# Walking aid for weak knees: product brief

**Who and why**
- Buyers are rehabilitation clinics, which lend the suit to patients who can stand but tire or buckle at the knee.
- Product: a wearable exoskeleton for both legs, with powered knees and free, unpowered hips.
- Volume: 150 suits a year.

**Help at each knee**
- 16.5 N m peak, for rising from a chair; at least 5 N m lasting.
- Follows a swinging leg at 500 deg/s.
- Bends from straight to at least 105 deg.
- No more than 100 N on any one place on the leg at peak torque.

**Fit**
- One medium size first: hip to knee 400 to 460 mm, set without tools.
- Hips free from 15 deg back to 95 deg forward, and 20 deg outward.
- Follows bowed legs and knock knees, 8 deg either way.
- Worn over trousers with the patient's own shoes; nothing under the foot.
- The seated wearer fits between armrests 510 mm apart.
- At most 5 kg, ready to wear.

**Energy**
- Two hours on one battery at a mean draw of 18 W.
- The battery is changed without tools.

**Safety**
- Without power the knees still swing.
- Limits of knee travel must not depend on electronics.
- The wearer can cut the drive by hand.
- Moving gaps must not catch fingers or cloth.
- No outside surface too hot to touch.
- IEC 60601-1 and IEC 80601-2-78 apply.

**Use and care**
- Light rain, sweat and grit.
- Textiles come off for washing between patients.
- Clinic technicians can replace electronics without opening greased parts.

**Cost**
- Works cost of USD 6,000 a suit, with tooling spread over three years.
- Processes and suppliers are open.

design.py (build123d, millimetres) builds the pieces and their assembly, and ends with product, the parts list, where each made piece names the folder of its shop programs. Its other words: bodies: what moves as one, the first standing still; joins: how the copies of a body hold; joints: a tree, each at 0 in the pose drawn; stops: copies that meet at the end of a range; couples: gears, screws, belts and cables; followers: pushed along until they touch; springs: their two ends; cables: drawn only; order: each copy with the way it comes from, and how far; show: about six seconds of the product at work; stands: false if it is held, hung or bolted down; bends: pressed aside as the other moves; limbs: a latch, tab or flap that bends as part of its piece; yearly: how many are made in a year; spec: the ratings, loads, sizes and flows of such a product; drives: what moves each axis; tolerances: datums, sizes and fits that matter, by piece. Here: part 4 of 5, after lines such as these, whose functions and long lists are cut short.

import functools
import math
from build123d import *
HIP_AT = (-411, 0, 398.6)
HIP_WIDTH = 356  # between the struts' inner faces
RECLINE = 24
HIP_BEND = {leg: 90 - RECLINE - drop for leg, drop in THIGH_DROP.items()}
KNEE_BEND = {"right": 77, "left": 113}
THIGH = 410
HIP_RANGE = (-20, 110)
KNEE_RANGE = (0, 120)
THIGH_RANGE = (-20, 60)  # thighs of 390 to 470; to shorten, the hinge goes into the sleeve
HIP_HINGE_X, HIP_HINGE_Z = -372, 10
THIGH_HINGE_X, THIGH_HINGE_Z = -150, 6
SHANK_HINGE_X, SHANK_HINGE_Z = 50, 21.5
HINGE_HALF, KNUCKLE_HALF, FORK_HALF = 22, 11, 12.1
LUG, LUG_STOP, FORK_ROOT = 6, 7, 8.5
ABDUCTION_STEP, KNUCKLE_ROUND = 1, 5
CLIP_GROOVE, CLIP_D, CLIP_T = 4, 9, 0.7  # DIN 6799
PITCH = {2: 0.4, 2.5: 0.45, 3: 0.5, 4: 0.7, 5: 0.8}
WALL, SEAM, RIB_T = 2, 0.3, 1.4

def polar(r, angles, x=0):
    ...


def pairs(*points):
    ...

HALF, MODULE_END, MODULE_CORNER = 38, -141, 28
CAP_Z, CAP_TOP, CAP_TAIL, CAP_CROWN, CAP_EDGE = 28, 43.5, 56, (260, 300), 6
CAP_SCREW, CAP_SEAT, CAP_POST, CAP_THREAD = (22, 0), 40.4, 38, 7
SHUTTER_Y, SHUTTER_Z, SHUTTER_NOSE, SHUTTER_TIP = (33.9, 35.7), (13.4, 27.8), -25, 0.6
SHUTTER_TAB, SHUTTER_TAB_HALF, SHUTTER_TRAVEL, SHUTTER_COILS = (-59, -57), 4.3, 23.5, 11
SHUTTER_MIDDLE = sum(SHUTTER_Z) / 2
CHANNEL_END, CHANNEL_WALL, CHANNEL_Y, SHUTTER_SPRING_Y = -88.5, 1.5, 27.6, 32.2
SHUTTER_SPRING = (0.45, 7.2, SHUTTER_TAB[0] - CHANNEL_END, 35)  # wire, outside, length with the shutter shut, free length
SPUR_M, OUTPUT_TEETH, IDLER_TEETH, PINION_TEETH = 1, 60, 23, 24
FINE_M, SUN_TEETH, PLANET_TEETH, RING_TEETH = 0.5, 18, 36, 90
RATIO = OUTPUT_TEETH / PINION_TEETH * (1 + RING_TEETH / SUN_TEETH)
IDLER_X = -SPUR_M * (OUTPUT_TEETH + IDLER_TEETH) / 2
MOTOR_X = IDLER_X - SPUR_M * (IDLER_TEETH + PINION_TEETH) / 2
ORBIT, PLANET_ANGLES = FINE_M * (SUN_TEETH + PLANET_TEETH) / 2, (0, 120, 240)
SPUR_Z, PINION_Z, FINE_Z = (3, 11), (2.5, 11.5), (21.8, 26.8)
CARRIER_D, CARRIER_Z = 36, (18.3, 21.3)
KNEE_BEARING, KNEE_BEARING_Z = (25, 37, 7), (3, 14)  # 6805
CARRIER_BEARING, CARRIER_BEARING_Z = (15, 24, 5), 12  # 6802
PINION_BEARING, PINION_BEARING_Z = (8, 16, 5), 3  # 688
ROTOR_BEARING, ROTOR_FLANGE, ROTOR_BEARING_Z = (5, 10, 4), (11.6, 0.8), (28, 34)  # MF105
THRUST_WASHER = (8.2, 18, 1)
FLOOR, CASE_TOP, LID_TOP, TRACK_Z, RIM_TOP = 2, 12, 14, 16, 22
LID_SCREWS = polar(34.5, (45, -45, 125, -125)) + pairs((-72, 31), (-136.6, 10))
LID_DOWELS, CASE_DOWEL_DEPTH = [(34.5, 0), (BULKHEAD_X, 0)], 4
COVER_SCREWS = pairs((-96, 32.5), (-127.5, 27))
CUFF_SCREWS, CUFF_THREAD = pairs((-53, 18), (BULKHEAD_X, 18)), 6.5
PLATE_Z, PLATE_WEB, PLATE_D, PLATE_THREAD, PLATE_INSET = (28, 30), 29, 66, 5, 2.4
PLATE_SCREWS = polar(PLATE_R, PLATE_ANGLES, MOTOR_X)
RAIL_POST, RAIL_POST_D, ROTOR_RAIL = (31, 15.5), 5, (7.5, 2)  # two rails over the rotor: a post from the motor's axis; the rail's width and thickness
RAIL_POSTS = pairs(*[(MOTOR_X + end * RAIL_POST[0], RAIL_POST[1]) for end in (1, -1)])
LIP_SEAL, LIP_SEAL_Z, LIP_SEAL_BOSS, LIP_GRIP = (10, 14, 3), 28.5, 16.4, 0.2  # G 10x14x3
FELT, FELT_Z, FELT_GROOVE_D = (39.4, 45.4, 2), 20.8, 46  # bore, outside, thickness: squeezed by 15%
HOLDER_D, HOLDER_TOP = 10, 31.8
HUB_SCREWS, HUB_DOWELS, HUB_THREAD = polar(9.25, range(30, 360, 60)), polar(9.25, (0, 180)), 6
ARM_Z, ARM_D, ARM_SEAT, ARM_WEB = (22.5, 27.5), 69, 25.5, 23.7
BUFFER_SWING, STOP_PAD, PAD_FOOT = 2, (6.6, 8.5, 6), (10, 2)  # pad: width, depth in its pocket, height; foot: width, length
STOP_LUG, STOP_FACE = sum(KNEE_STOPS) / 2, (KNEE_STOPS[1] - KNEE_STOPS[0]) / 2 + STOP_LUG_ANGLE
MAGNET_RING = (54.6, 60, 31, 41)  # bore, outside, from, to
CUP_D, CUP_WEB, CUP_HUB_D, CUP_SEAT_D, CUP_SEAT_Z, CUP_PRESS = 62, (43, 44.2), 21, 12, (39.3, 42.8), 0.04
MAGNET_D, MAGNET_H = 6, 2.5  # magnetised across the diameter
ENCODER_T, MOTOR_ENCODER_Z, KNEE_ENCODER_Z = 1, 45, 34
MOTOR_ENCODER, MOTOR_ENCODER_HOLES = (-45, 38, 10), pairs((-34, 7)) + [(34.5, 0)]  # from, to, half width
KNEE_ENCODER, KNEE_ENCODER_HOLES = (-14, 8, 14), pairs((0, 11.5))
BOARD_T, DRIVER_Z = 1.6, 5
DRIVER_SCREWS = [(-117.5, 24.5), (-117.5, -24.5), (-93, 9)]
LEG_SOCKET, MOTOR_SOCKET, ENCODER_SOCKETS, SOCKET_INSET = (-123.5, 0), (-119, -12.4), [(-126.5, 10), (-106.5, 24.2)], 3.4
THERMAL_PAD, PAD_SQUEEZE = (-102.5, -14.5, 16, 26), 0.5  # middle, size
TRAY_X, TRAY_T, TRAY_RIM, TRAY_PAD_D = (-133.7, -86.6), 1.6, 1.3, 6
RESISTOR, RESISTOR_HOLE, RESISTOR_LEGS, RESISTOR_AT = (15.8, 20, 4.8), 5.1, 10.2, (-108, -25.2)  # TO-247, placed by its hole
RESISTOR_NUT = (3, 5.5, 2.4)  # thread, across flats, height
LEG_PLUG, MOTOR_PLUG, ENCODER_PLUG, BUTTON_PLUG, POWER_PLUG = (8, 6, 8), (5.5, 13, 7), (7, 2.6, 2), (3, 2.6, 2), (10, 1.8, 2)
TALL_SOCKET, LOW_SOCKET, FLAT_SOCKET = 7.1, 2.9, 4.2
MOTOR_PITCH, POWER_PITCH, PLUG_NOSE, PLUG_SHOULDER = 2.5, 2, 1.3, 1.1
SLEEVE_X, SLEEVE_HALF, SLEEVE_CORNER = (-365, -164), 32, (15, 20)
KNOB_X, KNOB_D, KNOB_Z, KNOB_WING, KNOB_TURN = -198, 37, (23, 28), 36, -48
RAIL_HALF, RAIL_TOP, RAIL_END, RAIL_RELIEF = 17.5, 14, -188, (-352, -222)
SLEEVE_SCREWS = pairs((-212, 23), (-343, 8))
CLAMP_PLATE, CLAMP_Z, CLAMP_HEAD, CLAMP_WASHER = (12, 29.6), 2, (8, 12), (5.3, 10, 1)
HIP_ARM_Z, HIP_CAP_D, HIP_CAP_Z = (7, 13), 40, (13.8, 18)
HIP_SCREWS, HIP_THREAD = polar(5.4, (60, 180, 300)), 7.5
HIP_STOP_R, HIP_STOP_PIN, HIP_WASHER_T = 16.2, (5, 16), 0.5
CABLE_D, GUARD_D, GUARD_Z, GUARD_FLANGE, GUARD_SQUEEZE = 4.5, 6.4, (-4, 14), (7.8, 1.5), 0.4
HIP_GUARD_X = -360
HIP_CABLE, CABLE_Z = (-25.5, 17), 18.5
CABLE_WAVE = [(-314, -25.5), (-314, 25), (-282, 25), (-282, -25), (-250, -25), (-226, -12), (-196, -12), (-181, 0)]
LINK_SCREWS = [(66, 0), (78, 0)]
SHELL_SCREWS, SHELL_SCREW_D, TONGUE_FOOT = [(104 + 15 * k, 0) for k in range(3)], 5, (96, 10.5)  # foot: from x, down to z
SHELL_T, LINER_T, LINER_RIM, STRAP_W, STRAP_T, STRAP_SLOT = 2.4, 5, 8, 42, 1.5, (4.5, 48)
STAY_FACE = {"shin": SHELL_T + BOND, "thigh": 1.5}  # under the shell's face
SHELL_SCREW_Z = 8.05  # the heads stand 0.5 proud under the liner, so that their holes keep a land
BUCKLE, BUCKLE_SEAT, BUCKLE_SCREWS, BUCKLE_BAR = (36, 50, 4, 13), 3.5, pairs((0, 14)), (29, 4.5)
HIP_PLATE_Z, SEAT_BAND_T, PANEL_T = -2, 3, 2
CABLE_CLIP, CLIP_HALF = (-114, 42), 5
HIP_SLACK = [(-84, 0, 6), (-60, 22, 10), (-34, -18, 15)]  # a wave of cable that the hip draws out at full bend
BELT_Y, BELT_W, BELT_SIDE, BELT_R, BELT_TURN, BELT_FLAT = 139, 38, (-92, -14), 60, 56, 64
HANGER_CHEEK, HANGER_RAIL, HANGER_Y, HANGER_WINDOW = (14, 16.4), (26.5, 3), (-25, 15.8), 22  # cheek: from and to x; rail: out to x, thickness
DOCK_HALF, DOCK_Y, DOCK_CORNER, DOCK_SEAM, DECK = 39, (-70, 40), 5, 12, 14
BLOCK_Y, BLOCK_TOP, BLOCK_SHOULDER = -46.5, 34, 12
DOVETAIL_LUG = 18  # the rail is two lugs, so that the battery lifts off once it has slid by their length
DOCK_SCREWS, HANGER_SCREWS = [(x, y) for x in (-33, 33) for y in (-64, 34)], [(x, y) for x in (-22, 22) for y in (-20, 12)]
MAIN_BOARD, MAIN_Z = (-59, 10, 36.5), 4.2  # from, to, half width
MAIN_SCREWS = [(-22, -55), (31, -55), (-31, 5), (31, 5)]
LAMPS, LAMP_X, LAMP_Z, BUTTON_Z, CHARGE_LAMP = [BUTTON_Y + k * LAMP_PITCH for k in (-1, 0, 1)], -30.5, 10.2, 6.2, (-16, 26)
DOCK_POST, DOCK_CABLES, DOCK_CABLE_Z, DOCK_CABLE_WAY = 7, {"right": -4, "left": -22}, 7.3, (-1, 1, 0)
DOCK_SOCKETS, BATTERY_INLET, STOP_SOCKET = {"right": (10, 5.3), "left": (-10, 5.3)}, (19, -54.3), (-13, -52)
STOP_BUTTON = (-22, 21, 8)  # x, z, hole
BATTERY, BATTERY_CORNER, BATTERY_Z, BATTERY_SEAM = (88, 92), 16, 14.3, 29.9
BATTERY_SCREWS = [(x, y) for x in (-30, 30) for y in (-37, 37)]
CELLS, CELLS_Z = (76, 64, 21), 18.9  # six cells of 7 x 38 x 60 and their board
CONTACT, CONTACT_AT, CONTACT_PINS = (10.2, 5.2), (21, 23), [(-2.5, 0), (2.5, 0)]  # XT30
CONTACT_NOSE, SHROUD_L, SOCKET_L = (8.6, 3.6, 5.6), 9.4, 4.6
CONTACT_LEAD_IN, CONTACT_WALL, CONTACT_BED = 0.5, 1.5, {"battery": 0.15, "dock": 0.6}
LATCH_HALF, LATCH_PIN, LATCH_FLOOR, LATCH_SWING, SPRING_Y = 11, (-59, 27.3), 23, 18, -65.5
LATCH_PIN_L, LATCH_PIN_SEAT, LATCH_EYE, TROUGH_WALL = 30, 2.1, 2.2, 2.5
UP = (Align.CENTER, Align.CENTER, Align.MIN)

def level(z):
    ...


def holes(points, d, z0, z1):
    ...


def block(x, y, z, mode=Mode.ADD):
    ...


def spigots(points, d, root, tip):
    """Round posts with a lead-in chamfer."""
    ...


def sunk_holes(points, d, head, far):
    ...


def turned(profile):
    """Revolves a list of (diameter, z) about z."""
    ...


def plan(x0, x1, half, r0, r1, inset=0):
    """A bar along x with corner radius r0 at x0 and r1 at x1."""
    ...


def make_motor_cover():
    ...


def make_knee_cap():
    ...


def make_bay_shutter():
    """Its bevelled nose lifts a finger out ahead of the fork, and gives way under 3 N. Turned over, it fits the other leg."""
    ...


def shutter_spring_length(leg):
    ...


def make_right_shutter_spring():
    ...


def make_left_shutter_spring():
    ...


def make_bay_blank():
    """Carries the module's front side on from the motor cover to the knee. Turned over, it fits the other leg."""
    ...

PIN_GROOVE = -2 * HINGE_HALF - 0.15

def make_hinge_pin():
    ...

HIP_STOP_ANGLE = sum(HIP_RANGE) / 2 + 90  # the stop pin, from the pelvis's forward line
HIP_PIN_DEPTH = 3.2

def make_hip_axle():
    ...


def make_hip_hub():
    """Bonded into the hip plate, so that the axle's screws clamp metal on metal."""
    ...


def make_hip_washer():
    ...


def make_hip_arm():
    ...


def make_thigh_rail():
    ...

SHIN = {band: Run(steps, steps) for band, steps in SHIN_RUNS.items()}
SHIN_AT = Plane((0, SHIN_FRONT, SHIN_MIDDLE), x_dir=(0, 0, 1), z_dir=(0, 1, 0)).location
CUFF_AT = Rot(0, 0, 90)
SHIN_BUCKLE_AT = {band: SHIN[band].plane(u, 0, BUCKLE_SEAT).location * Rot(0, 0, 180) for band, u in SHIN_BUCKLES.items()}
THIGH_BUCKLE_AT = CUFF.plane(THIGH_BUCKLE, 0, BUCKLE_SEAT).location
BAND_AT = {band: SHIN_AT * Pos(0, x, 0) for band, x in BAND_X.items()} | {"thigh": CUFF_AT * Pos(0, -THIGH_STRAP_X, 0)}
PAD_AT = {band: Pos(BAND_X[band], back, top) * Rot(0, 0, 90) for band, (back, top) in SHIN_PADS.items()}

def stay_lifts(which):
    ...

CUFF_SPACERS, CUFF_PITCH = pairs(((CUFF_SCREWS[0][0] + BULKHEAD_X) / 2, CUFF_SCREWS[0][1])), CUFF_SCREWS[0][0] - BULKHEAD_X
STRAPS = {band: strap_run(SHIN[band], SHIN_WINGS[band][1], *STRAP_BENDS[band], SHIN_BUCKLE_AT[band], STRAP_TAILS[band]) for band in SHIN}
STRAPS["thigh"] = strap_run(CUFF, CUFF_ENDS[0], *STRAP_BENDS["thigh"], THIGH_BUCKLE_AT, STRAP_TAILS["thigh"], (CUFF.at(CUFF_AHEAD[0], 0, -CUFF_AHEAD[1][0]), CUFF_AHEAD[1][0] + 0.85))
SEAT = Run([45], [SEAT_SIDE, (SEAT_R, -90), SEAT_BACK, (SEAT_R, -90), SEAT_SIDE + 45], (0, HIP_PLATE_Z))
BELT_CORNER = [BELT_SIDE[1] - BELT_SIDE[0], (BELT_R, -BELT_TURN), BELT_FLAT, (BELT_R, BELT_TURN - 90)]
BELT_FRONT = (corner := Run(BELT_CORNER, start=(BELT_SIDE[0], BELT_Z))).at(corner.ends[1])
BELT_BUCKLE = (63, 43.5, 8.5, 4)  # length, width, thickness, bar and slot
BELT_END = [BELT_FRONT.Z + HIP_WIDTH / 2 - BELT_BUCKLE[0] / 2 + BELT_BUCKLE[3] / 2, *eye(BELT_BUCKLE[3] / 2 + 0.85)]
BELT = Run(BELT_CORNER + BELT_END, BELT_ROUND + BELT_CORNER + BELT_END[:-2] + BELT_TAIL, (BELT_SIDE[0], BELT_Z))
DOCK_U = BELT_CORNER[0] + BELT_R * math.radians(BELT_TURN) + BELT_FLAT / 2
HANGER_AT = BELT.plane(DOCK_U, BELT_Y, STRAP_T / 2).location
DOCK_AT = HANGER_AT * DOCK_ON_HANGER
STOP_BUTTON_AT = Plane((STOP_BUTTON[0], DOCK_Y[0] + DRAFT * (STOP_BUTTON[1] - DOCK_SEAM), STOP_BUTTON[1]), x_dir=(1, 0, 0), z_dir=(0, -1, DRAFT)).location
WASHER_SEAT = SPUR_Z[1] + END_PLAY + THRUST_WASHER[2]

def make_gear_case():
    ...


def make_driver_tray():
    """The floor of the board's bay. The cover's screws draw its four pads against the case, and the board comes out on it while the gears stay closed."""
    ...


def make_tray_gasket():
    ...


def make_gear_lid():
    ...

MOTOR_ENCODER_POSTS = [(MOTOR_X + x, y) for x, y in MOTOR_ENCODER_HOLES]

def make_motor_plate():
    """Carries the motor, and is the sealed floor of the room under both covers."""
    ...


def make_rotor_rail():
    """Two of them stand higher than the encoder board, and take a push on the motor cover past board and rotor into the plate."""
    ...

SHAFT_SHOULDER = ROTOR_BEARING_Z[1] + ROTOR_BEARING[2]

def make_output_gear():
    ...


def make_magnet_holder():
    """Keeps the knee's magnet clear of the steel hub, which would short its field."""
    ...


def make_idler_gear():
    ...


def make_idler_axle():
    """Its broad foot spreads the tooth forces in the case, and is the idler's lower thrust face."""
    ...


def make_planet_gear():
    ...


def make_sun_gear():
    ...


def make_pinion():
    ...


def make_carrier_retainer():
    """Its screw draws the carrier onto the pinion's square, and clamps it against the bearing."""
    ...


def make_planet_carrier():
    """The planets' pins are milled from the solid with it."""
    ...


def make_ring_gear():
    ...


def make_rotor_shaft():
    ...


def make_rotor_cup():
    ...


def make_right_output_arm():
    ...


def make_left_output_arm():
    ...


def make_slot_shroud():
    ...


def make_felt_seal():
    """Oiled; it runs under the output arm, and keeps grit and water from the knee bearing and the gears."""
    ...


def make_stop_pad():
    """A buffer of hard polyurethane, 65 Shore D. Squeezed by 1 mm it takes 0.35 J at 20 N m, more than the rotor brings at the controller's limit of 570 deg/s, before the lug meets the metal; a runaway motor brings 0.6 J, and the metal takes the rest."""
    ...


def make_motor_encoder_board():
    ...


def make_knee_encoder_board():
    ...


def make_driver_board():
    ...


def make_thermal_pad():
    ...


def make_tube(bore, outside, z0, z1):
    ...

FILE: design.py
def make_magnet_ring():
    bore, outside, z0, z1 = MAGNET_RING
    with BuildPart() as p:
        add(make_tube(bore, outside, z0, z1))
        with Locations((0, 0, z0)), PolarLocations(bore / 2, 20):  # gaps between the twenty magnets
            Box(3, 1, z1 - z0, align=UP, mode=Mode.SUBTRACT)
    return p.part


def make_cable_guard():
    with BuildPart() as p:
        add(make_tube(CABLE_D + 0.1, GUARD_D, *GUARD_Z))
        add(make_tube(CABLE_D + 0.1, GUARD_FLANGE[0], GUARD_Z[0] - GUARD_FLANGE[1], GUARD_Z[0]))
        for k in range(5):
            add(make_tube(GUARD_D - 0.8, GUARD_D, 2 * k + 4, 2 * k + 5), mode=Mode.SUBTRACT)
    return p.part


def make_buckle_base():
    length, width, base, _ = BUCKLE
    with BuildPart() as p:
        extrude(plan(-length / 2, length / 2, width / 2, 7, 5), base, dir=(0, 0, 1))
        fillet(p.edges().group_by(Axis.Z)[-1], 1.5)
        sunk_holes(BUCKLE_SCREWS, 3, base, 0)
    return p.part


@functools.cache
def make_buckle_loop():
    (x, z), root = BUCKLE_BAR, Vector(BUCKLE[0] / 2 - 4, 0, 9)
    way = Vector(x, 0, z) - root
    with BuildPart() as p:
        path = (Plane(root, x_dir=way, z_dir=way.cross(Vector(0, 1, 0))) * plan(0, way.length, STRAP_W / 2 + 4, 3.5, 3.5)).wire()
        with BuildSketch(Plane(path @ 0, z_dir=path % 0)):
            Circle(1.5)
        sweep(path=path)
    return p.part


@functools.cache
def make_buckle_cord():
    with BuildPart() as p:
        with Locations(Pos(-4, 0, BUCKLE[3] - 0.3) * Rot(0, 8, 0) * Pos(-10, 0, 0)):
            Torus(10, 1)
    return p.part


def make_buckle_catch():
    length, width, base, top = BUCKLE
    with BuildPart() as p:
        with BuildSketch(level(base)):
            Polygon((-13, -16), (3, -width / 2 + 1), (9, -width / 2 + 1), (9, -20), (length / 2, -20), (length / 2, 20), (9, 20), (9, width / 2 - 1), (3, width / 2 - 1), (-13, 16), align=None)
        extrude(amount=top - base)
        chamfer(p.edges().group_by(Axis.Z)[-1], 1.2)
        with BuildSketch(level(top)):
            for x, y, long in ((-7, 0, 22), (-1, 0, 22), (12, 0, 9), (12, 14, 7), (12, -14, 7)):
                with Locations((x, y)):
                    SlotOverall(long, 2.2, rotation=90)
        extrude(amount=-2, mode=Mode.SUBTRACT)
        block((-14, -7), (-width, width), (base, base + 3), Mode.SUBTRACT)
        add([make_buckle_loop(), make_buckle_cord()], mode=Mode.SUBTRACT)
    return p.part


def belt_buckle_half(x0, x1, end):
    length, width, thick, bar = BELT_BUCKLE
    extrude(plan(x0, x1, width / 2, 2, 2), thick / 2, both=True)
    block((end * (length / 2 - 2 * bar), end * length), (-BELT_W / 2 - 0.5, BELT_W / 2 + 0.5), (-thick, thick), Mode.SUBTRACT)
    with Locations(Plane((end * (length - bar) / 2, 0, 0), z_dir=(0, 1, 0))):
        Cylinder(bar / 2, BELT_W + 2)


def make_belt_buckle_socket():
    with BuildPart() as p:
        belt_buckle_half(-BELT_BUCKLE[0] / 2, 10, -1)
        block((-21, 10), (-18, 18), (-2.8, 2.8), Mode.SUBTRACT)
        with BuildSketch():
            with Locations(*pairs((-8, 24))):
                RectangleRounded(20, 18, 3)
        extrude(amount=BELT_BUCKLE[2], both=True, mode=Mode.SUBTRACT)
    return p.part


def make_belt_buckle_plug():
    with BuildPart() as p:
        belt_buckle_half(10, BELT_BUCKLE[0] / 2, 1)
        with BuildSketch():
            Polygon((10, 14), (10, 17.8), (1.8, 17.8), (1.8, 21.5), (-10, 20), (-18, 12), (-18, 9), (-8, 14), align=None)
            mirror(about=Plane.XZ)
            Rectangle(20, 5)
        extrude(amount=2.6, both=True)
    return p.part


def make_cell_pack():
    width, length, high = CELLS
    with BuildPart() as p:
        with BuildSketch(Plane.XZ.offset(-length / 2)):  # six flat cells
            with Locations((0, high / 2)), GridLocations(width / 2, high / 3, 2, 3):
                RectangleRounded(width / 2, high / 3, 2)
        extrude(amount=length - 4)
        block((4 - width / 2, width / 2 - 4), (-length / 2, 4 - length / 2), (1, high - 1))  # their protection board
    return p.part


def contact_key(play=0):
    """Two cut corners keep the poles from being swapped."""
    with BuildSketch(Plane.XZ, mode=Mode.PRIVATE) as s:
        Rectangle(CONTACT_NOSE[0] + play, CONTACT_NOSE[1] + play)
        chamfer(s.vertices().group_by(Axis.X)[-1], 1.1)
    return s.sketch


def make_battery_socket():
    with BuildPart() as p:
        block((-CONTACT[0] / 2, CONTACT[0] / 2), (0, SOCKET_L), (-CONTACT[1] / 2, CONTACT[1] / 2))
        extrude(contact_key(), CONTACT_NOSE[2], dir=(0, -1, 0))
        chamfer(p.edges().group_by(Axis.Y)[0], CONTACT_LEAD_IN)
        with Locations(Plane.XZ):
            holes(CONTACT_PINS, 2.05, 0, CONTACT_NOSE[2])
    return p.part


def make_dock_plug():
    with BuildPart() as p:
        block((-CONTACT[0] / 2, CONTACT[0] / 2), (-SHROUD_L, 0), (-CONTACT[1] / 2, CONTACT[1] / 2))
        extrude(contact_key(0.2), CONTACT_NOSE[2], dir=(0, -1, 0), mode=Mode.SUBTRACT)
        chamfer(p.faces().sort_by(Axis.Y)[-1].inner_wires()[0].edges(), CONTACT_LEAD_IN)
        with Locations(Plane.XZ):
            spigots(CONTACT_PINS, 2, CONTACT_NOSE[2], 0.8)
    return p.part


def make_plug(size, nose=0):
    with BuildPart() as p:
        Box(*size, align=UP)
        chamfer(p.edges().filter_by(Axis.Z).group_by(Axis.Y)[-1], 0.5)  # its key
        if nose:
            Box(size[0] - PLUG_SHOULDER, size[1] - PLUG_SHOULDER, 2 * nose)
    return p.part


def make_bent_light_pipe():
    with BuildPart() as p:
        with BuildLine(Plane.XZ) as path:
            FilletPolyline((0, -3.3), (0, 0), (-DOCK_HALF - LAMP_X, 0), radius=3)
        with BuildSketch(level(-3.3)):
            Circle(0.75)
        sweep(path=path.line)
    return p.part


def make_stop_button():
    hole = STOP_BUTTON[2]
    with BuildPart() as p:
        turned([(0, -14), (hole, -14), (hole, 0), (hole + 2, 0), (hole + 1, 1.2), (hole - 2, 1.2), (hole - 2.5, 2.6), (0, 2.6)])
    return p.part


def make_nut(thread, flats, high):
    with BuildPart() as p:
        with BuildSketch():
            RegularPolygon(flats / 2, 6, major_radius=False)
            Circle(thread / 2, mode=Mode.SUBTRACT)
        extrude(amount=high)
    return p.part


# ======== Where the copies stand
LEGS = {"right": 1, "left": -1}
FLIP = Rot(180, 0, 0)
PLACES, BODIES, OWNER = {}, {"pelvis": []}, {}


def put(piece, body, *places):
    for place in places:
        PLACES.setdefault(piece, []).append(place)
        copy = f"{piece}-{len(PLACES[piece])}"
        BODIES.setdefault(body, []).append(copy)
        OWNER[copy] = body
    return [f"{piece}-{len(PLACES[piece]) - k}" for k in range(len(places))][::-1]


def spots(frame, points, z=0, turn=Location()):
    return [frame * Pos(x, y, z) * turn for x, y in points]


def handed(place, side):
    """The same place on the other leg, for a piece that is symmetric or mirrored about its own XZ plane."""
    plane = Plane(place)
    return Plane(*[(v.X, side * v.Y, v.Z) for v in (plane.origin, plane.x_dir, plane.z_dir)]).location


def meshed(angle, count, other, toward):
    """The turn of a gear that lies in the direction toward, in mesh with one that stands at angle."""
    return toward + 180 + 180 / other - (angle - toward) * count / other


def point(frame, *xyz):
    return [round(v, 4) for v in (frame * Pos(*xyz)).position]


def way(frame, *xyz):
    return [round(v, 6) for v in ((frame * Pos(*xyz)).position - frame.position).normalized()]


def pelvis_frame(side):
    return Plane(Vector(HIP_AT) + (0, HIP_WIDTH * (side < 0), 0), x_dir=(1, 0, 0), z_dir=(0, -side, 0)).location * Rot(0, 0, side * RECLINE)


PELVIS = pelvis_frame(1)
DOCK = PELVIS * DOCK_AT
JOINTS, STOPS, COUPLES, DRIVES, ORDER, JOINS, CABLES, FRAMES = [], [], [], [], [], [], [], {}
FOLLOWERS, SPRINGS, BENDS = [], [], []
FIT_SWING = round(math.degrees(math.asin(LUG_STOP / math.hypot(LUG, LUG))) - 45, 1)
ABDUCTION = round(math.degrees(math.asin(LUG_STOP / math.hypot(LUG - ABDUCTION_STEP, LUG)) - math.atan2(LUG - ABDUCTION_STEP, LUG)), 1)
OUT, IN = (0, 0, 1), (0, 0, -1)


def joint(name, on, moves, frame, at, axis, kind="hinge", **more):
    JOINTS.append({"name": name, "type": kind, "on": on, "moves": moves, "at": point(frame, *at), "axis": way(frame, *axis), **more})


def join(how, these, those):
    JOINS.extend([a, b, how] for a, b in zip(these, those * len(these)))


def step(copies, frame=None, side=OUT, travel=60):
    return {"put": copies, "from": way(frame, *side), "travel": travel} if frame else {"put": copies}


def group(name, *steps):
    ORDER.append({"group": name, "steps": list(steps)})
    return ["@" + name]


def bearing(name, place, inner_body, outer_body, shaft, housing, fits):
    """fits: how the inner and the outer ring are held; a ring with none slides in its seat."""
    inner, outer = put(name + " inner ring", inner_body, place), put(name + " outer ring", outer_body, place)
    for ring, seat, how in zip((inner, outer), (shaft, housing), fits):
        if how:
            join(how, ring, seat)
    return inner + outer


def inserts(body, host, places):
    copies = put("Threaded insert", body, *places)
    join("press", copies, host)  # pressed in hot, so that the knurl melts in
    return copies


def hinge_set(frame, side, x, z, fork_body, knuckle_body, middle):
    """Bushes, pin and clip; gives the steps that fit the bushes, and those that close the hinge."""
    at = frame * Plane((x, 0, z), x_dir=(0, 0, -1), z_dir=(0, side, 0)).location
    bushes = put("Hinge bush", knuckle_body, at * Pos(0, 0, KNUCKLE_HALF), at * FLIP * Pos(0, 0, KNUCKLE_HALF))
    pin = put("Hinge pin", fork_body, at * Pos(0, 0, HINGE_HALF))
    clip = put("Hinge clip", fork_body, at * Pos(0, 0, HINGE_HALF + PIN_GROOVE - CLIP_T - 0.02))
    join("press", bushes, middle)
    return [step(bushes[:1], at, OUT, 20), step(bushes[1:], at, IN, 20)], [step(pin, at, OUT, 70), step(clip, at, (-1, 0, 0), 20)]


def closure(body, shell, which, here, buckle, side):
    """Buckle, strap and tab; gives the steps for the buckle, and those for the strap."""
    frame, local = here
    at, run = frame * handed(local * buckle, side), STRAPS[which]
    held = inserts(body, shell, spots(at, BUCKLE_SCREWS))
    base, screws = put("Buckle base", body, at), put("Buckle screw", body, *spots(at, BUCKLE_SCREWS, BUCKLE[2]))
    catch = [copy for piece in ("Buckle catch", "Buckle loop", "Buckle cord") for copy in put(piece, body, at)]
    strap = put({"thigh": "Thigh strap", "upper": "Calf strap", "lower": "Ankle strap"}[which], body, frame * handed(local, side))
    tab = put("Strap tab", body, frame * handed(local * run.plane(run.ends[0], 0, STRAP_T / 2 if which == "thigh" else -1.5 * STRAP_T).location, side))
    join("linked", strap, catch[1:2])
    join("tie", strap, shell)  # wound round the slot's bar, and closed on itself by hook and loop
    join("sew", tab, strap)
    return [step(held, at, OUT, 15), step(base, at, OUT, 20), step(screws, at, OUT, 20), step(catch, at, OUT, 25)], [{"put": strap, "in_place": "threaded"}, step(tab, PLACES["Strap tab"][-1], OUT if which == "thigh" else IN, 10)]

def knee_module(leg, side, M):
    """Gear case to covers. M is the module's frame."""
    case_body, arm_body, idler_body, carrier_body, rotor_body = [f"{leg} {name}" for name in ("thigh", "knee output", "idler", "carrier", "rotor")]
    bend = -side * KNEE_BEND[leg]
    idler_turn = meshed(bend, OUTPUT_TEETH, IDLER_TEETH, 180)
    carrier_turn = meshed(idler_turn, IDLER_TEETH, PINION_TEETH, 180)
    planet_turns = [(carrier_turn + a) * (1 - RING_TEETH / PLANET_TEETH) for a in PLANET_ANGLES]
    motor = M * Pos(MOTOR_X, 0, 0)
    A, I, K = M * Rot(0, 0, bend), M * Pos(IDLER_X, 0, 0) * Rot(0, 0, idler_turn), motor * Rot(0, 0, carrier_turn)
    R = motor * Rot(0, 0, meshed(planet_turns[0], PLANET_TEETH, SUN_TEETH, carrier_turn + 180))

    case, lid, plate = [put(piece, case_body, M) for piece in ("Gear case", "Gear lid", "Motor plate")]
    gear, idler, pinion, carrier = put("Output gear", arm_body, A), put("Idler gear", idler_body, I), put("Pinion", carrier_body, K), put("Planet carrier", carrier_body, K)
    arm, shroud = put(f"{leg.title()} output arm", arm_body, A), put("Slot shroud", arm_body, A)
    ring, stator = put("Ring gear", case_body, motor), put("Motor stator", case_body, motor)
    shaft, cup, magnets, sun = [put(piece, rotor_body, R) for piece in ("Rotor shaft", "Rotor cup", "Motor rotor", "Sun gear")]
    axle, washer = put("Idler axle", case_body, M * Pos(IDLER_X, 0, 0)), put("Thrust washer", case_body, M * Pos(IDLER_X, 0, WASHER_SEAT - THRUST_WASHER[2]))
    needles = put("Idler bearing cup", idler_body, I * Pos(0, 0, SPUR_Z[0])) + put("Idler bearing needles", idler_body, I * Pos(0, 0, SPUR_Z[0]))
    knee_in = bearing("Knee bearing", M * Pos(0, 0, KNEE_BEARING_Z[0]), case_body, arm_body, case, gear, (None, "press"))
    knee_out = bearing("Knee bearing", M * Pos(0, 0, KNEE_BEARING_Z[1]), arm_body, case_body, gear, lid, ("press", None))
    pinion_in = bearing("Pinion bearing", motor * Pos(0, 0, PINION_BEARING_Z), case_body, carrier_body, case, pinion, (None, "press"))
    pinion_out = bearing("Carrier bearing", motor * Pos(0, 0, CARRIER_BEARING_Z), carrier_body, case_body, pinion, lid, ("press", None))
    rotor_in, rotor_out = [bearing("Rotor bearing", motor * at, rotor_body, case_body, shaft, plate, ("press", None)) for at in (Pos(0, 0, ROTOR_BEARING_Z[0]), Pos(0, 0, SHAFT_SHOULDER) * FLIP)]
    orbit = polar(ORBIT, PLANET_ANGLES)
    lid_dowels, hub_dowels = put("Dowel", case_body, *spots(M, LID_DOWELS, CASE_TOP - 3)), put("Dowel", arm_body, *spots(A, HUB_DOWELS, ARM_Z[0] - 3))
    pads = put("Stop pad", case_body, *[M * Rot(0, 0, s * side * STOP_FACE) * (Pos(0, 0, TRACK_Z) if s == side else Pos(0, 0, TRACK_Z + STOP_PAD[2]) * FLIP) for s in (1, -1)])
    felt, lip, bead = put("Felt seal", case_body, M * Pos(0, 0, FELT_Z)), put("Lip seal", case_body, M * Pos(0, 0, LIP_SEAL_Z)), put("Cover seal", case_body, M)
    shutter_body, pushed = f"{leg} shutter", SHUTTER_SPRING[2] - shutter_spring_length(leg)
    behind, ahead = (M * Pos(0, 0, 2 * SHUTTER_MIDDLE) * FLIP, M) if side > 0 else (M, M * Pos(0, 0, LID_TOP + CAP_Z - SEAM) * FLIP)
    coil = behind * Plane((CHANNEL_END, SHUTTER_SPRING_Y, SHUTTER_MIDDLE), z_dir=(1, 0, 0)).location
    shutter, spring, blank = put("Bay shutter", shutter_body, behind * Pos(-pushed, 0, 0)), put(f"{leg.title()} shutter spring", case_body, coil), put("Bay blank", case_body, ahead)
    holder = put("Magnet holder", arm_body, A)
    knee_magnet, rotor_magnet = put("Encoder magnet", arm_body, A * Pos(0, 0, HOLDER_TOP - MAGNET_H)), put("Encoder magnet", rotor_body, R * Pos(0, 0, CUP_SEAT_Z[1] - MAGNET_H))
    cover, cap = put("Motor cover", case_body, M), put("Knee cap", case_body, M)
    guard = put("Cable guard", case_body, M * Plane((MODULE_END + WALL + 0.2 + GUARD_Z[0], 0, CABLE_Z), z_dir=(-1, 0, 0)).location)
    tray, thermal = put("Driver tray", case_body, M), put("Thermal pad", case_body, M * Pos(*THERMAL_PAD[:2], FLOOR + PAD_SQUEEZE))
    gasket = put("Tray gasket", case_body, M * Pos(0, 0, TRAY_RIM))
    for these, those in ((axle, case), (needles[:1], idler), (carrier, pinion), (lid_dowels, case), (cup, shaft), (lip, plate)):
        join("press", these, those)
    for these, those in ((stator, plate), (magnets, cup), (sun, shaft), (pads + felt + blank, lid), (hub_dowels, gear), (holder, gear),
                         (knee_magnet, holder), (rotor_magnet, shaft)):
        join("glue", these, those)
    join("glue", thermal + gasket, tray)  # by their own tacky faces
    join("glue", bead, plate)  # it stays soft, so that the covers come off; a film of it seals the motor cover's rim on the lid
    join("clamp", guard, cover)  # between the cover and the lid's saddle

    joint(f"{leg} knee", case_body, arm_body, M, (0, 0, CASE_TOP), (0, 0, -side), range=[a - KNEE_BEND[leg] for a in KNEE_RANGE])
    STOPS.append({"joint": f"{leg} knee", "at": KNEE_RANGE[0] - KNEE_BEND[leg], "between": arm + pads[:1]})
    BENDS.append(pads[1:] + arm)
    stroke = [round(end - pushed, 2) for end in (0, SHUTTER_TRAVEL)]
    joint(shutter_body, case_body, shutter_body, behind, (SHUTTER_TAB[1], sum(SHUTTER_Y) / 2, SHUTTER_MIDDLE), (-1, 0, 0), "slide", range=stroke)
    STOPS.extend({"joint": shutter_body, "at": end, "between": shutter + lid} for end in stroke)
    FOLLOWERS.append({"joint": shutter_body, "between": shutter + arm, "toward": -1})
    SPRINGS.append({"copy": spring[0], "from": [case_body, point(coil, 0, 0, 0)], "to": [shutter_body, point(coil, 0, 0, shutter_spring_length(leg))]})
    for body, x, z in ((idler_body, IDLER_X, sum(SPUR_Z) / 2), (carrier_body, MOTOR_X, CASE_TOP), (rotor_body, MOTOR_X, ROTOR_BEARING_Z[1])):
        joint(body, case_body, body, M, (x, 0, z), (0, 0, -side))
    COUPLES.append({"follows": idler_body, "drive": f"{leg} knee", "ratio": -OUTPUT_TEETH / IDLER_TEETH, "between": idler + gear})
    COUPLES.append({"follows": carrier_body, "drive": idler_body, "ratio": -IDLER_TEETH / PINION_TEETH, "between": pinion + idler})
    planet_groups = []
    for k, (xy, turn) in enumerate(zip(orbit, planet_turns), 1):
        body, at = f"{leg} planet {k}", K * Pos(*xy) * Rot(0, 0, turn - carrier_turn)
        planet = put("Planet gear", body, at)
        planet_groups += group(body, step(planet), step(bearing("Planet bearing", at * Pos(0, 0, FINE_Z[0]), carrier_body, body, carrier, planet, ("glue", "glue")), M, OUT, 15))
        joint(body, carrier_body, body, at, (0, 0, sum(FINE_Z) / 2), (0, 0, -side))
        COUPLES.append({"follows": body, "drive": carrier_body, "ratio": -RING_TEETH / PLANET_TEETH, "between": planet + ring, "planet": True})
    COUPLES.append({"follows": rotor_body, "drive": carrier_body, "ratio": 1 + RING_TEETH / SUN_TEETH, "between": sun + planet, "planet": True})
    # 0.45 and 1.25 N m at the motor, through 15:1 at 88%; the controller holds it to 1425 rpm
    DRIVES.append({"joint": f"{leg} knee", "by": stator + magnets, "rated": round(0.45 * RATIO * 0.88, 1), "peak": round(1.25 * RATIO * 0.88, 1), "speed": 570, "brake": False})

    driver_plugs, encoder_plugs = module_leads(case_body, M)
    rotor = group(f"{leg} rotor", step(shaft), step(cup, M, OUT, 25), step(magnets, M, IN, 30), step(rotor_magnet, M, OUT, 10), step(rotor_out, M, IN, 25))
    return case, group(
        f"{leg} knee module",
        step(case), step(axle + lid_dowels, M),
        step(group(f"{leg} output gear", step(gear), step(knee_in, M, IN, 20), step(knee_out, M, OUT, 20)), M),
        step(group(f"{leg} idler", step(idler), step(needles, M, OUT, 20)), M), step(washer, M),
        step(group(f"{leg} pinion", step(pinion), step(pinion_in, M, IN, 20), step(pinion_out, M, OUT, 20)), M),
        step(lid, M),
        step(put("Lid screw, thread lock", case_body, *spots(M, LID_SCREWS, 0, FLIP)), M, IN),
        step(carrier, M), step(put("Carrier retainer", carrier_body, K), M), step(put("Carrier screw, thread lock", carrier_body, K * Pos(0, 0, CARRIER_Z[1])), M),
        *[step([g], M) for g in planet_groups],
        step(ring, M), step(pads, M), step(felt, M),
        step(hub_dowels + holder, M), step(knee_magnet, M), step(arm, M),
        step(put("Hub screw, thread lock", arm_body, *spots(A, HUB_SCREWS, ARM_SEAT)), M), step(shroud, M),
        step(group(shutter_body, step(shutter), step(spring, M, (-1, 0, 0), 15)), M), step(blank, M),
        step(group(f"{leg} motor", step(plate), step(put("Braking resistor", case_body, M * Pos(*RESISTOR_AT, PLATE_Z[1])), M),
                   step(put("Resistor screw, thread lock", case_body, M * Pos(*RESISTOR_AT, PLATE_Z[1] + RESISTOR[2])), M),
                   step(put("Resistor nut", case_body, M * Pos(*RESISTOR_AT, PLATE_Z[0] - RESISTOR_NUT[2])), M, IN, 15), step(lip, M, OUT, 15),
                   step(stator, M, OUT, 25), step(rotor, M, OUT, 35), step(rotor_in, M, IN, 20), step(sun, M, IN, 15)), M),
        step(put("Motor screw, thread lock", case_body, *spots(M, PLATE_SCREWS, PLATE_Z[1])), M),
        step(put("Rotor rail", case_body, *spots(M, pairs((MOTOR_X, RAIL_POST[1])), MOTOR_ENCODER_Z)), M),
        step(put("Rail screw, thread lock", case_body, *spots(M, RAIL_POSTS, MOTOR_ENCODER_Z + ROTOR_RAIL[1])), M),
        step(group(f"{leg} driver", step(tray), step(thermal + gasket, M), step(put("Driver board", case_body, M * Pos(0, 0, DRIVER_Z)), M),
                   step(put("Driver screw", case_body, *spots(M, DRIVER_SCREWS, DRIVER_Z + BOARD_T)), M)), M, IN),
        step(driver_plugs + encoder_plugs + guard, M),
        step(put("Motor encoder board", case_body, motor * Pos(0, 0, MOTOR_ENCODER_Z + ENCODER_T) * FLIP) + put("Knee encoder board", case_body, M * Pos(0, 0, KNEE_ENCODER_Z + ENCODER_T) * FLIP), M),
        step(put("Encoder screw", case_body, *spots(M, MOTOR_ENCODER_POSTS, MOTOR_ENCODER_Z + ENCODER_T), *spots(M, KNEE_ENCODER_HOLES, KNEE_ENCODER_Z + ENCODER_T)), M),
        {"put": bead, "in_place": "poured"},
        step(group(f"{leg} motor cover", step(cover), step(inserts(case_body, cover, spots(M, COVER_SCREWS, LID_TOP, FLIP)), M, IN, 15)), M),
        step(put("Cover screw", case_body, *spots(M, COVER_SCREWS, 0, FLIP)), M, IN),
        step(cap, M), step(put("Cap screw", case_body, M * Pos(*CAP_SCREW, CAP_SEAT)), M))


def build_leg(leg, side):
    """One leg, from the hip plate to the shin shell; gives its hip plate, the step that puts this on the wrap, and the steps that hang the leg on it."""
    P, hip_bend = pelvis_frame(side), HIP_BEND[leg]
    H = P * Rot(0, 0, side * (hip_bend - 90))
    M = H * Pos(THIGH, 0, 0)
    S = M * Rot(0, 0, -side * KNEE_BEND[leg])
    FRAMES[leg] = P, H, M, S
    hip, strut, knob_body, slide, thigh, output, shank = [f"{leg} {name}" for name in ("hip arm", "strut", "knob", "slider", "thigh", "knee output", "shank")]
    hand = leg.title()

    # The passive joints swing freely; their load is the wearer's leg, which moves and holds them
    joint(f"{leg} hip", "pelvis", hip, H, (0, 0, HIP_HINGE_Z), (0, 0, side), range=[a - hip_bend for a in HIP_RANGE], holds_by="load")
    joint(f"{leg} hip abduction", hip, strut, M, (HIP_HINGE_X, 0, HIP_HINGE_Z), (0, -1, 0), range=[-FIT_SWING, ABDUCTION], holds_by="load")
    joint(f"{leg} knob", strut, knob_body, M, (KNOB_X, 0, CLAMP_Z + 2), OUT, "screw", pitch=PITCH[5], range=[0, 180])  # half a turn frees the slider; six take the knob out
    joint(f"{leg} thigh length", strut, slide, M, (KNOB_X, 0, HIP_HINGE_Z), (1, 0, 0), "slide", range=list(THIGH_RANGE), after={f"{leg} knob": 180})
    length = JOINTS[-1]
    joint(f"{leg} thigh fit", slide, thigh, M, (THIGH_HINGE_X, 0, THIGH_HINGE_Z), (0, -1, 0), range=[-FIT_SWING, FIT_SWING], holds_by="load")
    case, module = knee_module(leg, side, M)
    joint(f"{leg} shank fit", output, shank, S, (SHANK_HINGE_X, 0, SHANK_HINGE_Z), (0, -1, 0), range=[-FIT_SWING, FIT_SWING], holds_by="load")

    clock = P * Rot(0, 0, side * HIP_STOP_ANGLE)
    plate, axle, arm = put(f"{hand} hip plate", "pelvis", P), put("Hip axle", "pelvis", clock), put("Hip arm", hip, H)
    stop_pin = put("Hip stop pin", "pelvis", clock * Pos(HIP_STOP_R, 0, HIP_CAP_Z[0] + HIP_PIN_DEPTH - 0.3 - HIP_STOP_PIN[1]))
    bush = put("Hip bush", hip, H * Pos(0, 0, HIP_ARM_Z[0]) * FLIP)
    join("press", stop_pin, axle)
    join("press", bush, arm)
    pivot = group(f"{leg} hip pivot", step(axle), step(stop_pin, P, IN, 25), step(put("Hip washer", "pelvis", P * Pos(0, 0, HIP_CAP_Z[0] - HIP_WASHER_T)), P, IN, 25),
                  step(group(f"{leg} hip arm", step(arm), step(bush, P, IN, 20)), P, IN, 25))
    hub, hip_screws = put("Hip hub", "pelvis", clock), put("Hip screw", "pelvis", *spots(clock, HIP_SCREWS, HIP_PLATE_Z, FLIP))
    join("glue", hub, plate)

    rail, slider, clamp = put("Thigh rail", strut, M), put("Thigh slider", slide, M), put("Clamp plate", strut, M * Pos(KNOB_X, 0, CLAMP_Z))
    inner, outer = put("Inner sleeve", strut, M), put(f"{hand} outer sleeve", strut, M)
    at = M * Pos(KNOB_X, 0, 0) * Rot(0, 0, side * KNOB_TURN)
    knob, stud = put("Knob", knob_body, at), put("Clamp screw", knob_body, at)
    guard = put("Cable guard", strut, M * Plane((HIP_GUARD_X, side * HIP_CABLE[0], HIP_CABLE[1]), z_dir=(-1, 0, 0)).location)
    join("glue", stud, knob)
    join("press", guard, outer)
    length["holds_by"] = clamp + slider
    hip_bushes, hip_pin = hinge_set(M, side, HIP_HINGE_X, HIP_HINGE_Z, hip, strut, rail)
    thigh_bushes, thigh_pin = hinge_set(M, side, THIGH_HINGE_X, THIGH_HINGE_Z, thigh, slide, slider)
    struts = group(f"{leg} strut", step(rail), *hip_bushes, step(group(f"{leg} slider", step(slider), *thigh_bushes), M, IN), step(clamp, M, IN), step(inner, M, IN),
                   step(group(f"{leg} sleeve", step(outer), step(inserts(strut, outer, spots(M, SLEEVE_SCREWS, RAIL_TOP, FLIP)), M, IN, 20), {"put": guard, "path": [[22 * v for v in way(M, 1, 0, 0)], [25 * v for v in way(M, *IN)]]}), M),
                   step(put("Cover screw", strut, *spots(M, SLEEVE_SCREWS, 0, FLIP)), M, IN),
                   step(put("Clamp washer", strut, M * Pos(KNOB_X, 0, RAIL_TOP - CLAMP_WASHER[2])), M), step(stud, M), step(knob, M))

    link, tongue, shell = put("Shank link", shank, S), put(f"{hand} shank tongue", shank, S), put(f"{hand} shin shell", shank, S)
    underlay, shin_liner = [put(f"{hand} shin {piece}", shank, S * handed(SHIN_AT, side)) for piece in ("underlay", "liner")]
    cuff, cuff_liner = put(f"{hand} thigh cuff", thigh, M), put(f"{hand} thigh liner", thigh, M * handed(CUFF_AT, side))
    shin_stay, cuff_stay = put(f"{hand} shin stay", shank, S * handed(SHIN_AT, side)), put(f"{hand} thigh stay", thigh, M * handed(CUFF_AT, side))
    join("glue", shin_stay + cuff_stay, shell + cuff)  # bedded in flexible epoxy
    spacers = put("Cuff spacer", thigh, *spots(M, CUFF_SPACERS, -STAY_FACE["thigh"]))
    join("glue", spacers, cuff_stay)
    covers = put("Pad cover", shank, *[S * handed(at, side) for at in PAD_AT.values()])
    join("glue", underlay + covers, shell)
    join("glue", shin_liner + cuff_liner, underlay + cuff)  # by self-adhesive hook tape, so that they peel off
    shank_bushes, shank_pin = hinge_set(S, side, SHANK_HINGE_X, SHANK_HINGE_Z, output, shank, link)
    upper, lower = [closure(shank, shell, band, (S, BAND_AT[band]), SHIN_BUCKLE_AT[band], side) for band in SHIN]
    top = closure(thigh, cuff, "thigh", (M, BAND_AT["thigh"]), THIGH_BUCKLE_AT, side)
    shin = group(f"{leg} shin", step(shell), step(shin_stay, S, (0, -side, -0.6), 150), step(tongue, S),
                 step(put("Shin screw", shank, *spots(S, SHELL_SCREWS, SHELL_SCREW_Z, FLIP)), S, IN, 20), step(covers, S, OUT, 15),
                 step(group(f"{leg} link", step(link), *shank_bushes), S), step(put("Link screw, thread lock", shank, *spots(S, LINK_SCREWS, SHANK_HINGE_Z + LUG - 3)), S),
                 *upper[0], *lower[0], step(underlay, S, (0, -side, 0), 150), step(shin_liner, S, (0, -side, 0), 150), *upper[1], *lower[1])
    for name, swing, pair in (("hip", [a - hip_bend for a in HIP_RANGE], arm + stop_pin), ("hip abduction", (-FIT_SWING, ABDUCTION), rail + arm), ("thigh length", THIGH_RANGE, slider + stud),
                              ("thigh fit", (-FIT_SWING, FIT_SWING), case + slider), ("shank fit", (-FIT_SWING, FIT_SWING), link + [f"{hand} output arm-1"])):
        STOPS.extend({"joint": f"{leg} {name}", "at": end, "between": pair} for end in swing)
    limb = group(f"{leg} leg", step(module), step(struts, M, (-1, 0, 0)), *thigh_pin, step(shin, S, (1, 0, 0)), *shank_pin,
                 step(group(f"{leg} cuff", step(cuff), {"put": cuff_stay, "path": [[12 * v for v in way(M, 0, -0.42 * side, -1)], [130 * v for v in way(M, -1, 0, 0)]]},
                            step(spacers, M, OUT, 15), *top[0]), M, (-1, 0, -0.2), 160),
                 step(put("Cuff screw", thigh, *spots(M, CUFF_SCREWS, stay_lifts("thigh")[0], FLIP)), M, IN, 15),
                 step(cuff_liner, M, (-1, 0, 0), 160), *top[1])
    return plate, step(group(f"{leg} hip plate", step(plate), step(hub, P, IN, 20)), P), [step(pivot, P), step(hip_screws, P, IN, 30), step(limb, M, (1, 0, 0), 100), *hip_pin]


def build_dock():
    """Dock and battery; gives the hanger, and the steps that put them on it."""
    D, back = DOCK, (0, 1, 0)
    base, cover, hanger = put("Dock base", "pelvis", D), put("Dock cover", "pelvis", D), put("Dock hanger", "pelvis", PELVIS * HANGER_AT)
    latch, spring = put("Battery latch", "latch", D), put("Latch spring", "pelvis", D * Pos(0, SPRING_Y, LATCH_FLOOR - 1))
    pin = put("Latch pin", "pelvis", D * Plane((-LATCH_PIN_L / 2, *LATCH_PIN), z_dir=(1, 0, 0)).location)
    pipes = put("Bent light pipe", "pelvis", *[D * Pos(LAMP_X, y, LAMP_Z) for y in LAMPS])
    guards = put("Cable guard", "pelvis", *[D * Plane((x, DOCK_Y[1] - 1, DOCK_CABLE_Z), z_dir=DOCK_CABLE_WAY).location for x in DOCK_CABLES.values()])
    at = D * STOP_BUTTON_AT
    plug = put("Dock plug", "pelvis", D * Pos(CONTACT_AT[0], BLOCK_Y, CONTACT_AT[1]))
    tray, lid, cells = put("Battery base", "battery", D), put("Battery lid", "battery", D), put("Battery cells", "battery", D * Pos(0, 0, CELLS_Z))
    socket = put("Battery socket", "battery", D * Pos(CONTACT_AT[0], -BATTERY[1] / 2, CONTACT_AT[1]))
    pad = put("Cell pad", "battery", D * Pos(0, 0, CELLS_Z + CELLS[2]))
    lamp = put("Light pipe", "battery", D * Plane((-BATTERY[0] / 2, *CHARGE_LAMP), z_dir=(1, 0, 0)).location)
    for these, those in ((pin, cover), (pipes, base), (plug, cover), (cells, tray), (pad, cells), (socket, tray), (lamp, tray)):
        join("glue", these, those)  # the dock's plug lies in a bed of elastic sealant, and floats to meet the battery's
    join("glue", lid, tray)  # a bead of sealant all round the lip keeps water from the cells
    nuts, hanger_nuts = put("Small insert", "pelvis", *spots(D, MAIN_SCREWS, MAIN_Z)), put("Short insert", "pelvis", *spots(D, HANGER_SCREWS, 0, FLIP))
    join("press", guards, base)
    join("press", nuts + hanger_nuts, base)  # pressed in hot
    joint("latch", "pelvis", "latch", D, (0, *LATCH_PIN), (1, 0, 0), range=[0, LATCH_SWING])
    joint("battery", "pelvis", "battery", D, (0, 0, DECK), back, "slide", range=[0, 80], comes_out=True, after={"latch": LATCH_SWING}, holds_by="hand")  # latched at 0; once freed, the hand that draws it holds it
    STOPS.extend({"joint": "latch", "at": end, "between": latch + cover} for end in (0, LATCH_SWING))
    top = group("dock cover", step(cover), step(inserts("pelvis", cover, spots(D, DOCK_SCREWS, DOCK_POST, FLIP)), D, IN, 15), step(plug, D, back, 15),
                step(put("Stop button", "pelvis", at), at, OUT, 25), {"put": put("Stop button nut", "pelvis", at * Pos(0, 0, -2 * WALL)), "path": [[13 * v for v in way(at, *IN)], [30 * v for v in way(D, *IN)]]})
    dock = group("dock", step(base), step(hanger_nuts, D, IN, 15), step(nuts, D), step(put("Main board", "pelvis", D * Pos(0, 0, MAIN_Z)), D),
                 step(put("Board screw", "pelvis", *spots(D, MAIN_SCREWS, MAIN_Z + BOARD_T)), D), *dock_leads(),
                 {"put": pipes, "path": [[3 * v for v in way(D, 1, 0, 0)], [20 * v for v in way(D, *OUT)]]},
                 {"put": guards, "path": [[19 * v for v in way(D, *-Vector(DOCK_CABLE_WAY))], [20 * v for v in way(D, *OUT)]]}, step(top, D),
                 step(put("Dock screw", "pelvis", *spots(D, DOCK_SCREWS, 0, FLIP)), D, IN))
    hung = [step(dock, D, OUT, 100), step(put("Hanger screw", "pelvis", *spots(D, HANGER_SCREWS, -HANGER_RAIL[1], FLIP)), D, IN, 15)]
    battery = group("battery", step(tray), step(socket, D, (0, -1, 0), 20), step(lamp, D, (-1, 0, 0), 15), step(cells, D), step(pad, D),
                    step(group("battery lid", step(lid), step(inserts("battery", lid, spots(D, BATTERY_SCREWS, BATTERY_SEAM, FLIP)), D, IN, 15)), D),
                    step(put("Cover screw", "battery", *spots(D, BATTERY_SCREWS, BATTERY_Z, FLIP)), D, IN))
    slid_on = {"put": battery, "path": [[(DOVETAIL_LUG + 1) * v for v in way(D, *back)], [60 * v for v in way(D, *OUT)]]}
    return hanger, [*hung, slid_on, step(spring, D, OUT, 20), step(latch, D, OUT, 20), step(pin, D, (1, 0, 0), 60)]


def build_suit():
    band, belt = put("Seat band", "pelvis", PELVIS), put("Waist belt", "pelvis", PELVIS * Pos(0, BELT_Y, 0))
    at = PELVIS * Plane((BELT_FRONT.X + BELT_END[1][0], BELT_Y, -HIP_WIDTH / 2), x_dir=(0, 0, -1), z_dir=(1, 0, 0)).location
    buckle = put("Belt buckle socket", "pelvis", at) + put("Belt buckle plug", "pelvis", at)
    join("linked", buckle, belt)
    steps, sewn, later = [step(buckle), {"put": belt, "in_place": "threaded"}], [], []
    pads = [copy for which in ("Upper", "Front", "Back") for copy in put(which + " belt pad", "pelvis", PLACES["Waist belt"][0])]
    liner = put("Belt liner", "pelvis", PLACES["Waist belt"][0])
    join("sew", pads, belt)
    join("glue", pads, liner)  # by hook tape, so that the liner peels off, the cables lift out and the wrap can be washed
    steps += [step(pads, PELVIS, (0, 1, 0)), step(liner, PELVIS, (0, 1, 0))]
    for leg, side in LEGS.items():
        plate, on_wrap, limb = build_leg(leg, side)
        P = FRAMES[leg][0]
        leg_cable(leg, side)
        panel, binding = [put(f"{leg.title()} {piece}", "pelvis", P * handed(Rot(0, 0, 90), side)) for piece in ("hip panel", "panel binding")]
        join("sew", panel + panel + plate + binding, belt + band + band + panel)
        steps += [step(panel, P), step(binding, P)]
        sewn.append(on_wrap)
        later += limb
    hanger, dock = build_dock()
    join("sew", hanger, belt)
    ORDER.extend(steps + [step(band, PELVIS, (-1, 0, 0), 250), *sewn, step(hanger, PELVIS * HANGER_AT)] + later + dock)  # all is sewn before legs and dock are screwed on


# ======== Cables and plugs
def cable(d, colour, *runs):
    """A cable that rounds off the corners of runs, each (body, frame, corners)."""
    corners = [(body, (frame * Pos(*xyz)).position) for body, frame, points in runs for xyz in points]
    through = []

    def mark(body, at, heading):
        if not through or (at - Vector(through[-1][1])).length > 0.5:
            through.append([body, [round(v, 2) for v in at], [round(v, 4) for v in heading.normalized()]])

    mark(*corners[0], corners[1][1] - corners[0][1])
    for k in range(1, len(corners) - 1):
        body, at = corners[k]
        before, after = at - corners[k - 1][1], corners[k + 1][1] - at
        reach = min(before.length / (1 + (k > 1)), after.length / (1 + (k < len(corners) - 2)), 5 * d)
        mark(body, at - before.normalized() * reach, before)
        mark(body, at + after.normalized() * reach, after)
    mark(*corners[-1], corners[-1][1] - corners[-2][1])
    CABLES.append({"d": d, "finish": colour + " rubber", "through": through})


def module_leads(body, M):
    """Motor, thermistor, resistor and encoder leads; gives the plugs on the driver board, and those on the encoder boards."""
    top, (x, y), lane = DRIVER_Z + BOARD_T, MOTOR_SOCKET, PLATE_WEB + 0.65
    mouth, (rx, ry), rz = top + TALL_SOCKET + MOTOR_PLUG[2], RESISTOR_AT, PLATE_Z[1] + RESISTOR[2] / 2
    wires = [(colour, row, side) for row, colour in enumerate(("red", "yellow", "black")) for side in (1, -1)] + [("white", 3, 0)]  # a wire for each contact
    for k, (colour, row, side) in enumerate(wires):
        pin, across = (x + side * MOTOR_PITCH / 2, y + MOTOR_PITCH * (row - 2)), 1.15 * (k - 3)
        cable(1.1, colour, (body, M, [(MOTOR_X - 23, across, lane), (MOTOR_X - 53 - k, across, lane), (*pin, lane), (*pin, mouth)]))
    for side in (1, -1):
        leg, end, pin = rx + side * RESISTOR_LEGS / 2, ry + RESISTOR[1] - RESISTOR_HOLE, (x - side * MOTOR_PITCH / 2, y + 2 * MOTOR_PITCH)
        cable(1.1, "blue", (body, M, [(leg, end, rz), (leg, end + 10 + side, rz), (pin[0], end + 10 + side, rz), (*pin, rz), (*pin, mouth)]))
    (ax, ay), (bx, by), low = *ENCODER_SOCKETS, top + LOW_SOCKET + ENCODER_PLUG[2]
    mouths = [(MOTOR_X + MOTOR_ENCODER[0] + 0.7, MOTOR_ENCODER_Z - 1.5), (KNEE_ENCODER[0] + 0.7, KNEE_ENCODER_Z - 1.5)]
    (mx, mz), (kx, kz) = [(x - ENCODER_PLUG[2], z) for x, z in mouths]
    cable(2, "grey", (body, M, [(mx, 0, mz), (mx - 7, 0, mz), (ax, ay, mz - 12), (ax, ay, low)]))
    round_motor = [xy for r, angles in ((39.5, (16, 32)), (35.2, (50,)), (34.7, range(70, 131, 20))) for xy in polar(r, angles, MOTOR_X)]
    cable(2, "grey", (body, M, [(kx, 0, kz), (kx - 8, 0, kz), *[(*xy, kz + 2) for xy in round_motor], (bx + 9, by - 1, kz + 2), (bx, by, kz - 6), (bx, by, low)]))
    return (put("Motor plug", body, M * Pos(x, y, top + TALL_SOCKET)) + put("Leg plug", body, M * Pos(*LEG_SOCKET, top + TALL_SOCKET))
            + put("Encoder plug", body, *[M * Pos(*at, top + LOW_SOCKET) * Rot(0, 0, turn) for at, turn in zip(ENCODER_SOCKETS, (90, 0))]),
            put("Encoder plug", body, *[M * Plane((x, 0, z), x_dir=(0, 1, 0), z_dir=(-1, 0, 0)).location for x, z in mouths]))

def dock_leads():
    """Battery and stop button leads; gives the plugs on the main board, each with the way it comes from."""
    top, (x, y), (sx, sy), (bx, by, bz) = MAIN_Z + BOARD_T, BATTERY_INLET, STOP_SOCKET, point(STOP_BUTTON_AT, 0, 0, -14)
    turn = DOCK_Y[0] + WALL + 1
    for side, colour in ((-1, "red"), (1, "black")):
        pole = CONTACT_AT[0] + CONTACT_PINS[1][0] * side
        for k in (-1, 1):  # two wires from each solder cup, one for each contact of the plug
            cup, pin = pole + 0.7 * k, x + POWER_PITCH * (side + k / 2)
            cable(1.4, colour, ("pelvis", DOCK, [(cup, BLOCK_Y - SHROUD_L, CONTACT_AT[1]), (cup, turn, CONTACT_AT[1]), (pin, turn, DOCK_CABLE_Z), (pin, y - FLAT_SOCKET - POWER_PLUG[2], DOCK_CABLE_Z)]))
        cable(1.6, colour, ("battery", DOCK, [(pole, end, CONTACT_AT[1]) for end in (SOCKET_L - BATTERY[1] / 2, -CELLS[1] / 2)]))
    cable(1.1, "yellow", ("pelvis", DOCK, [(bx, by, bz), (bx, sy, bz), (sx, sy, bz - 2), (sx, sy, top + LOW_SOCKET + BUTTON_PLUG[2])]))
    return [step(put("Button plug", "pelvis", DOCK * Pos(sx, sy, top + LOW_SOCKET)), DOCK),
            *[{"put": put("Power plug", "pelvis", DOCK * Plane((px, py + out * FLAT_SOCKET, DOCK_CABLE_Z), x_dir=(1, 0, 0), z_dir=(0, out, 0)).location),
               "path": [[5 * v for v in way(DOCK, 0, out, 0)], [30 * v for v in way(DOCK, *OUT)]]} for (px, py), out in ((BATTERY_INLET, -1), *[(at, 1) for at in DOCK_SOCKETS.values()])]]


def leg_cable(leg, side):
    """From the dock along the channel between the belt's pads, down behind the hip panel, in a wave to the hip pivot, and in another through the sleeve that pays out the thigh's travel."""
    P, _, M, _ = FRAMES[leg]
    (x, y), wall, z = DOCK_SOCKETS[leg], DOCK_Y[1] - 1, DOCK_CABLE_Z
    out, inside = DOCK_CABLES[leg], -(STRAP_T + CABLE_D) / 2 - 0.2
    lane, over, crossing = BELT_Y - side * (CABLE_D / 2 + 0.2), BELT_Y + BELT_W / 2 + 10, DOCK_U + out - 32
    belt = [(crossing, over), (crossing - 26, lane)] + [(u, lane) for u in (BELT_CORNER[0] - 8, 10)]
    if side < 0:
        belt += [(u, lane) for u in (*range(-18, -120, -18), *range(-268, -325, -17))]
    clip, clip_y = CABLE_CLIP
    guard_y, guard_z = side * HIP_CABLE[0], HIP_CABLE[1]
    hip = [BELT.at(-24, lane, inside), BELT.at(-26, BELT_Y - 30, inside), *[SEAT.at(clip, clip_y + up, SHELL_T + CABLE_D / 2 + 0.5) for up in (36, -42)], *HIP_SLACK]
    cable(CABLE_D, "black",
          ("pelvis", DOCK, [(x, y + FLAT_SOCKET + POWER_PLUG[2], z), (x, wall + out - x, z), (out - 15, wall + 15, z)]),
          ("pelvis", PELVIS, [BELT.at(u, height, inside) for u, height in belt]),
          ("pelvis", P, [(px, side * py, pz) for px, py, pz in hip]),
          (f"{leg} strut", M, [(SLEEVE_X[0] - 34, guard_y, guard_z), *[(wx, side * wy, CABLE_Z) for wx, wy in CABLE_WAVE]]),
          (f"{leg} thigh", M, [(MODULE_END, 0, CABLE_Z), (LEG_SOCKET[0] - LEG_PLUG[0] / 2, 0, CABLE_Z)]))


build_suit()


def copies(piece, part):
    return [place * part for place in PLACES[piece]]


if __name__ == "__main__":
    assembly = Compound(children=[
        *copies("Gear case", make_gear_case()),  # Gear case
        *copies("Driver tray", make_driver_tray()),  # Driver tray
        *copies("Gear lid", make_gear_lid()),  # Gear lid
        *copies("Motor plate", make_motor_plate()),  # Motor plate
        *copies("Output gear", make_output_gear()),  # Output gear
        *copies("Idler gear", make_idler_gear()),  # Idler gear
        *copies("Idler axle", make_idler_axle()),  # Idler axle
        *copies("Pinion", make_pinion()),  # Pinion
        *copies("Planet carrier", make_planet_carrier()),  # Planet carrier
        *copies("Carrier retainer", make_carrier_retainer()),  # Carrier retainer
        *copies("Planet gear", make_planet_gear()),  # Planet gear
        *copies("Sun gear", make_sun_gear()),  # Sun gear
        *copies("Ring gear", make_ring_gear()),  # Ring gear
        *copies("Rotor shaft", make_rotor_shaft()),  # Rotor shaft
        *copies("Rotor cup", make_rotor_cup()),  # Rotor cup
        *copies("Magnet holder", make_magnet_holder()),  # Magnet holder
        *copies("Right output arm", make_right_output_arm()),  # Right output arm
        *copies("Left output arm", make_left_output_arm()),  # Left output arm
        *copies("Slot shroud", make_slot_shroud()),  # Slot shroud
        *copies("Felt seal", make_felt_seal()),  # Felt seal
        *copies("Tray gasket", make_tray_gasket()),  # Tray gasket
        *copies("Rotor rail", make_rotor_rail()),  # Rotor rail
        *copies("Bay shutter", make_bay_shutter()),  # Bay shutter
        *copies("Right shutter spring", make_right_shutter_spring()),  # Right shutter spring
        *copies("Left shutter spring", make_left_shutter_spring()),  # Left shutter spring
        *copies("Bay blank", make_bay_blank()),  # Bay blank
        *copies("Stop pad", make_stop_pad()),  # Stop pad
        *copies("Motor cover", make_motor_cover()),  # Motor cover
        *copies("Knee cap", make_knee_cap()),  # Knee cap
        *copies("Driver board", make_driver_board()),  # Driver board
        *copies("Motor encoder board", make_motor_encoder_board()),  # Motor encoder board
        *copies("Knee encoder board", make_knee_encoder_board()),  # Knee encoder board
        *copies("Thermal pad", make_thermal_pad()),  # Thermal pad
        *copies("Hinge pin", make_hinge_pin()),  # Hinge pin
        *copies("Hip axle", make_hip_axle()),  # Hip axle
        *copies("Hip hub", make_hip_hub()),  # Hip hub
        *copies("Hip washer", make_hip_washer()),  # Hip washer
        *copies("Hip arm", make_hip_arm()),  # Hip arm
        *copies("Thigh rail", make_thigh_rail()),  # Thigh rail
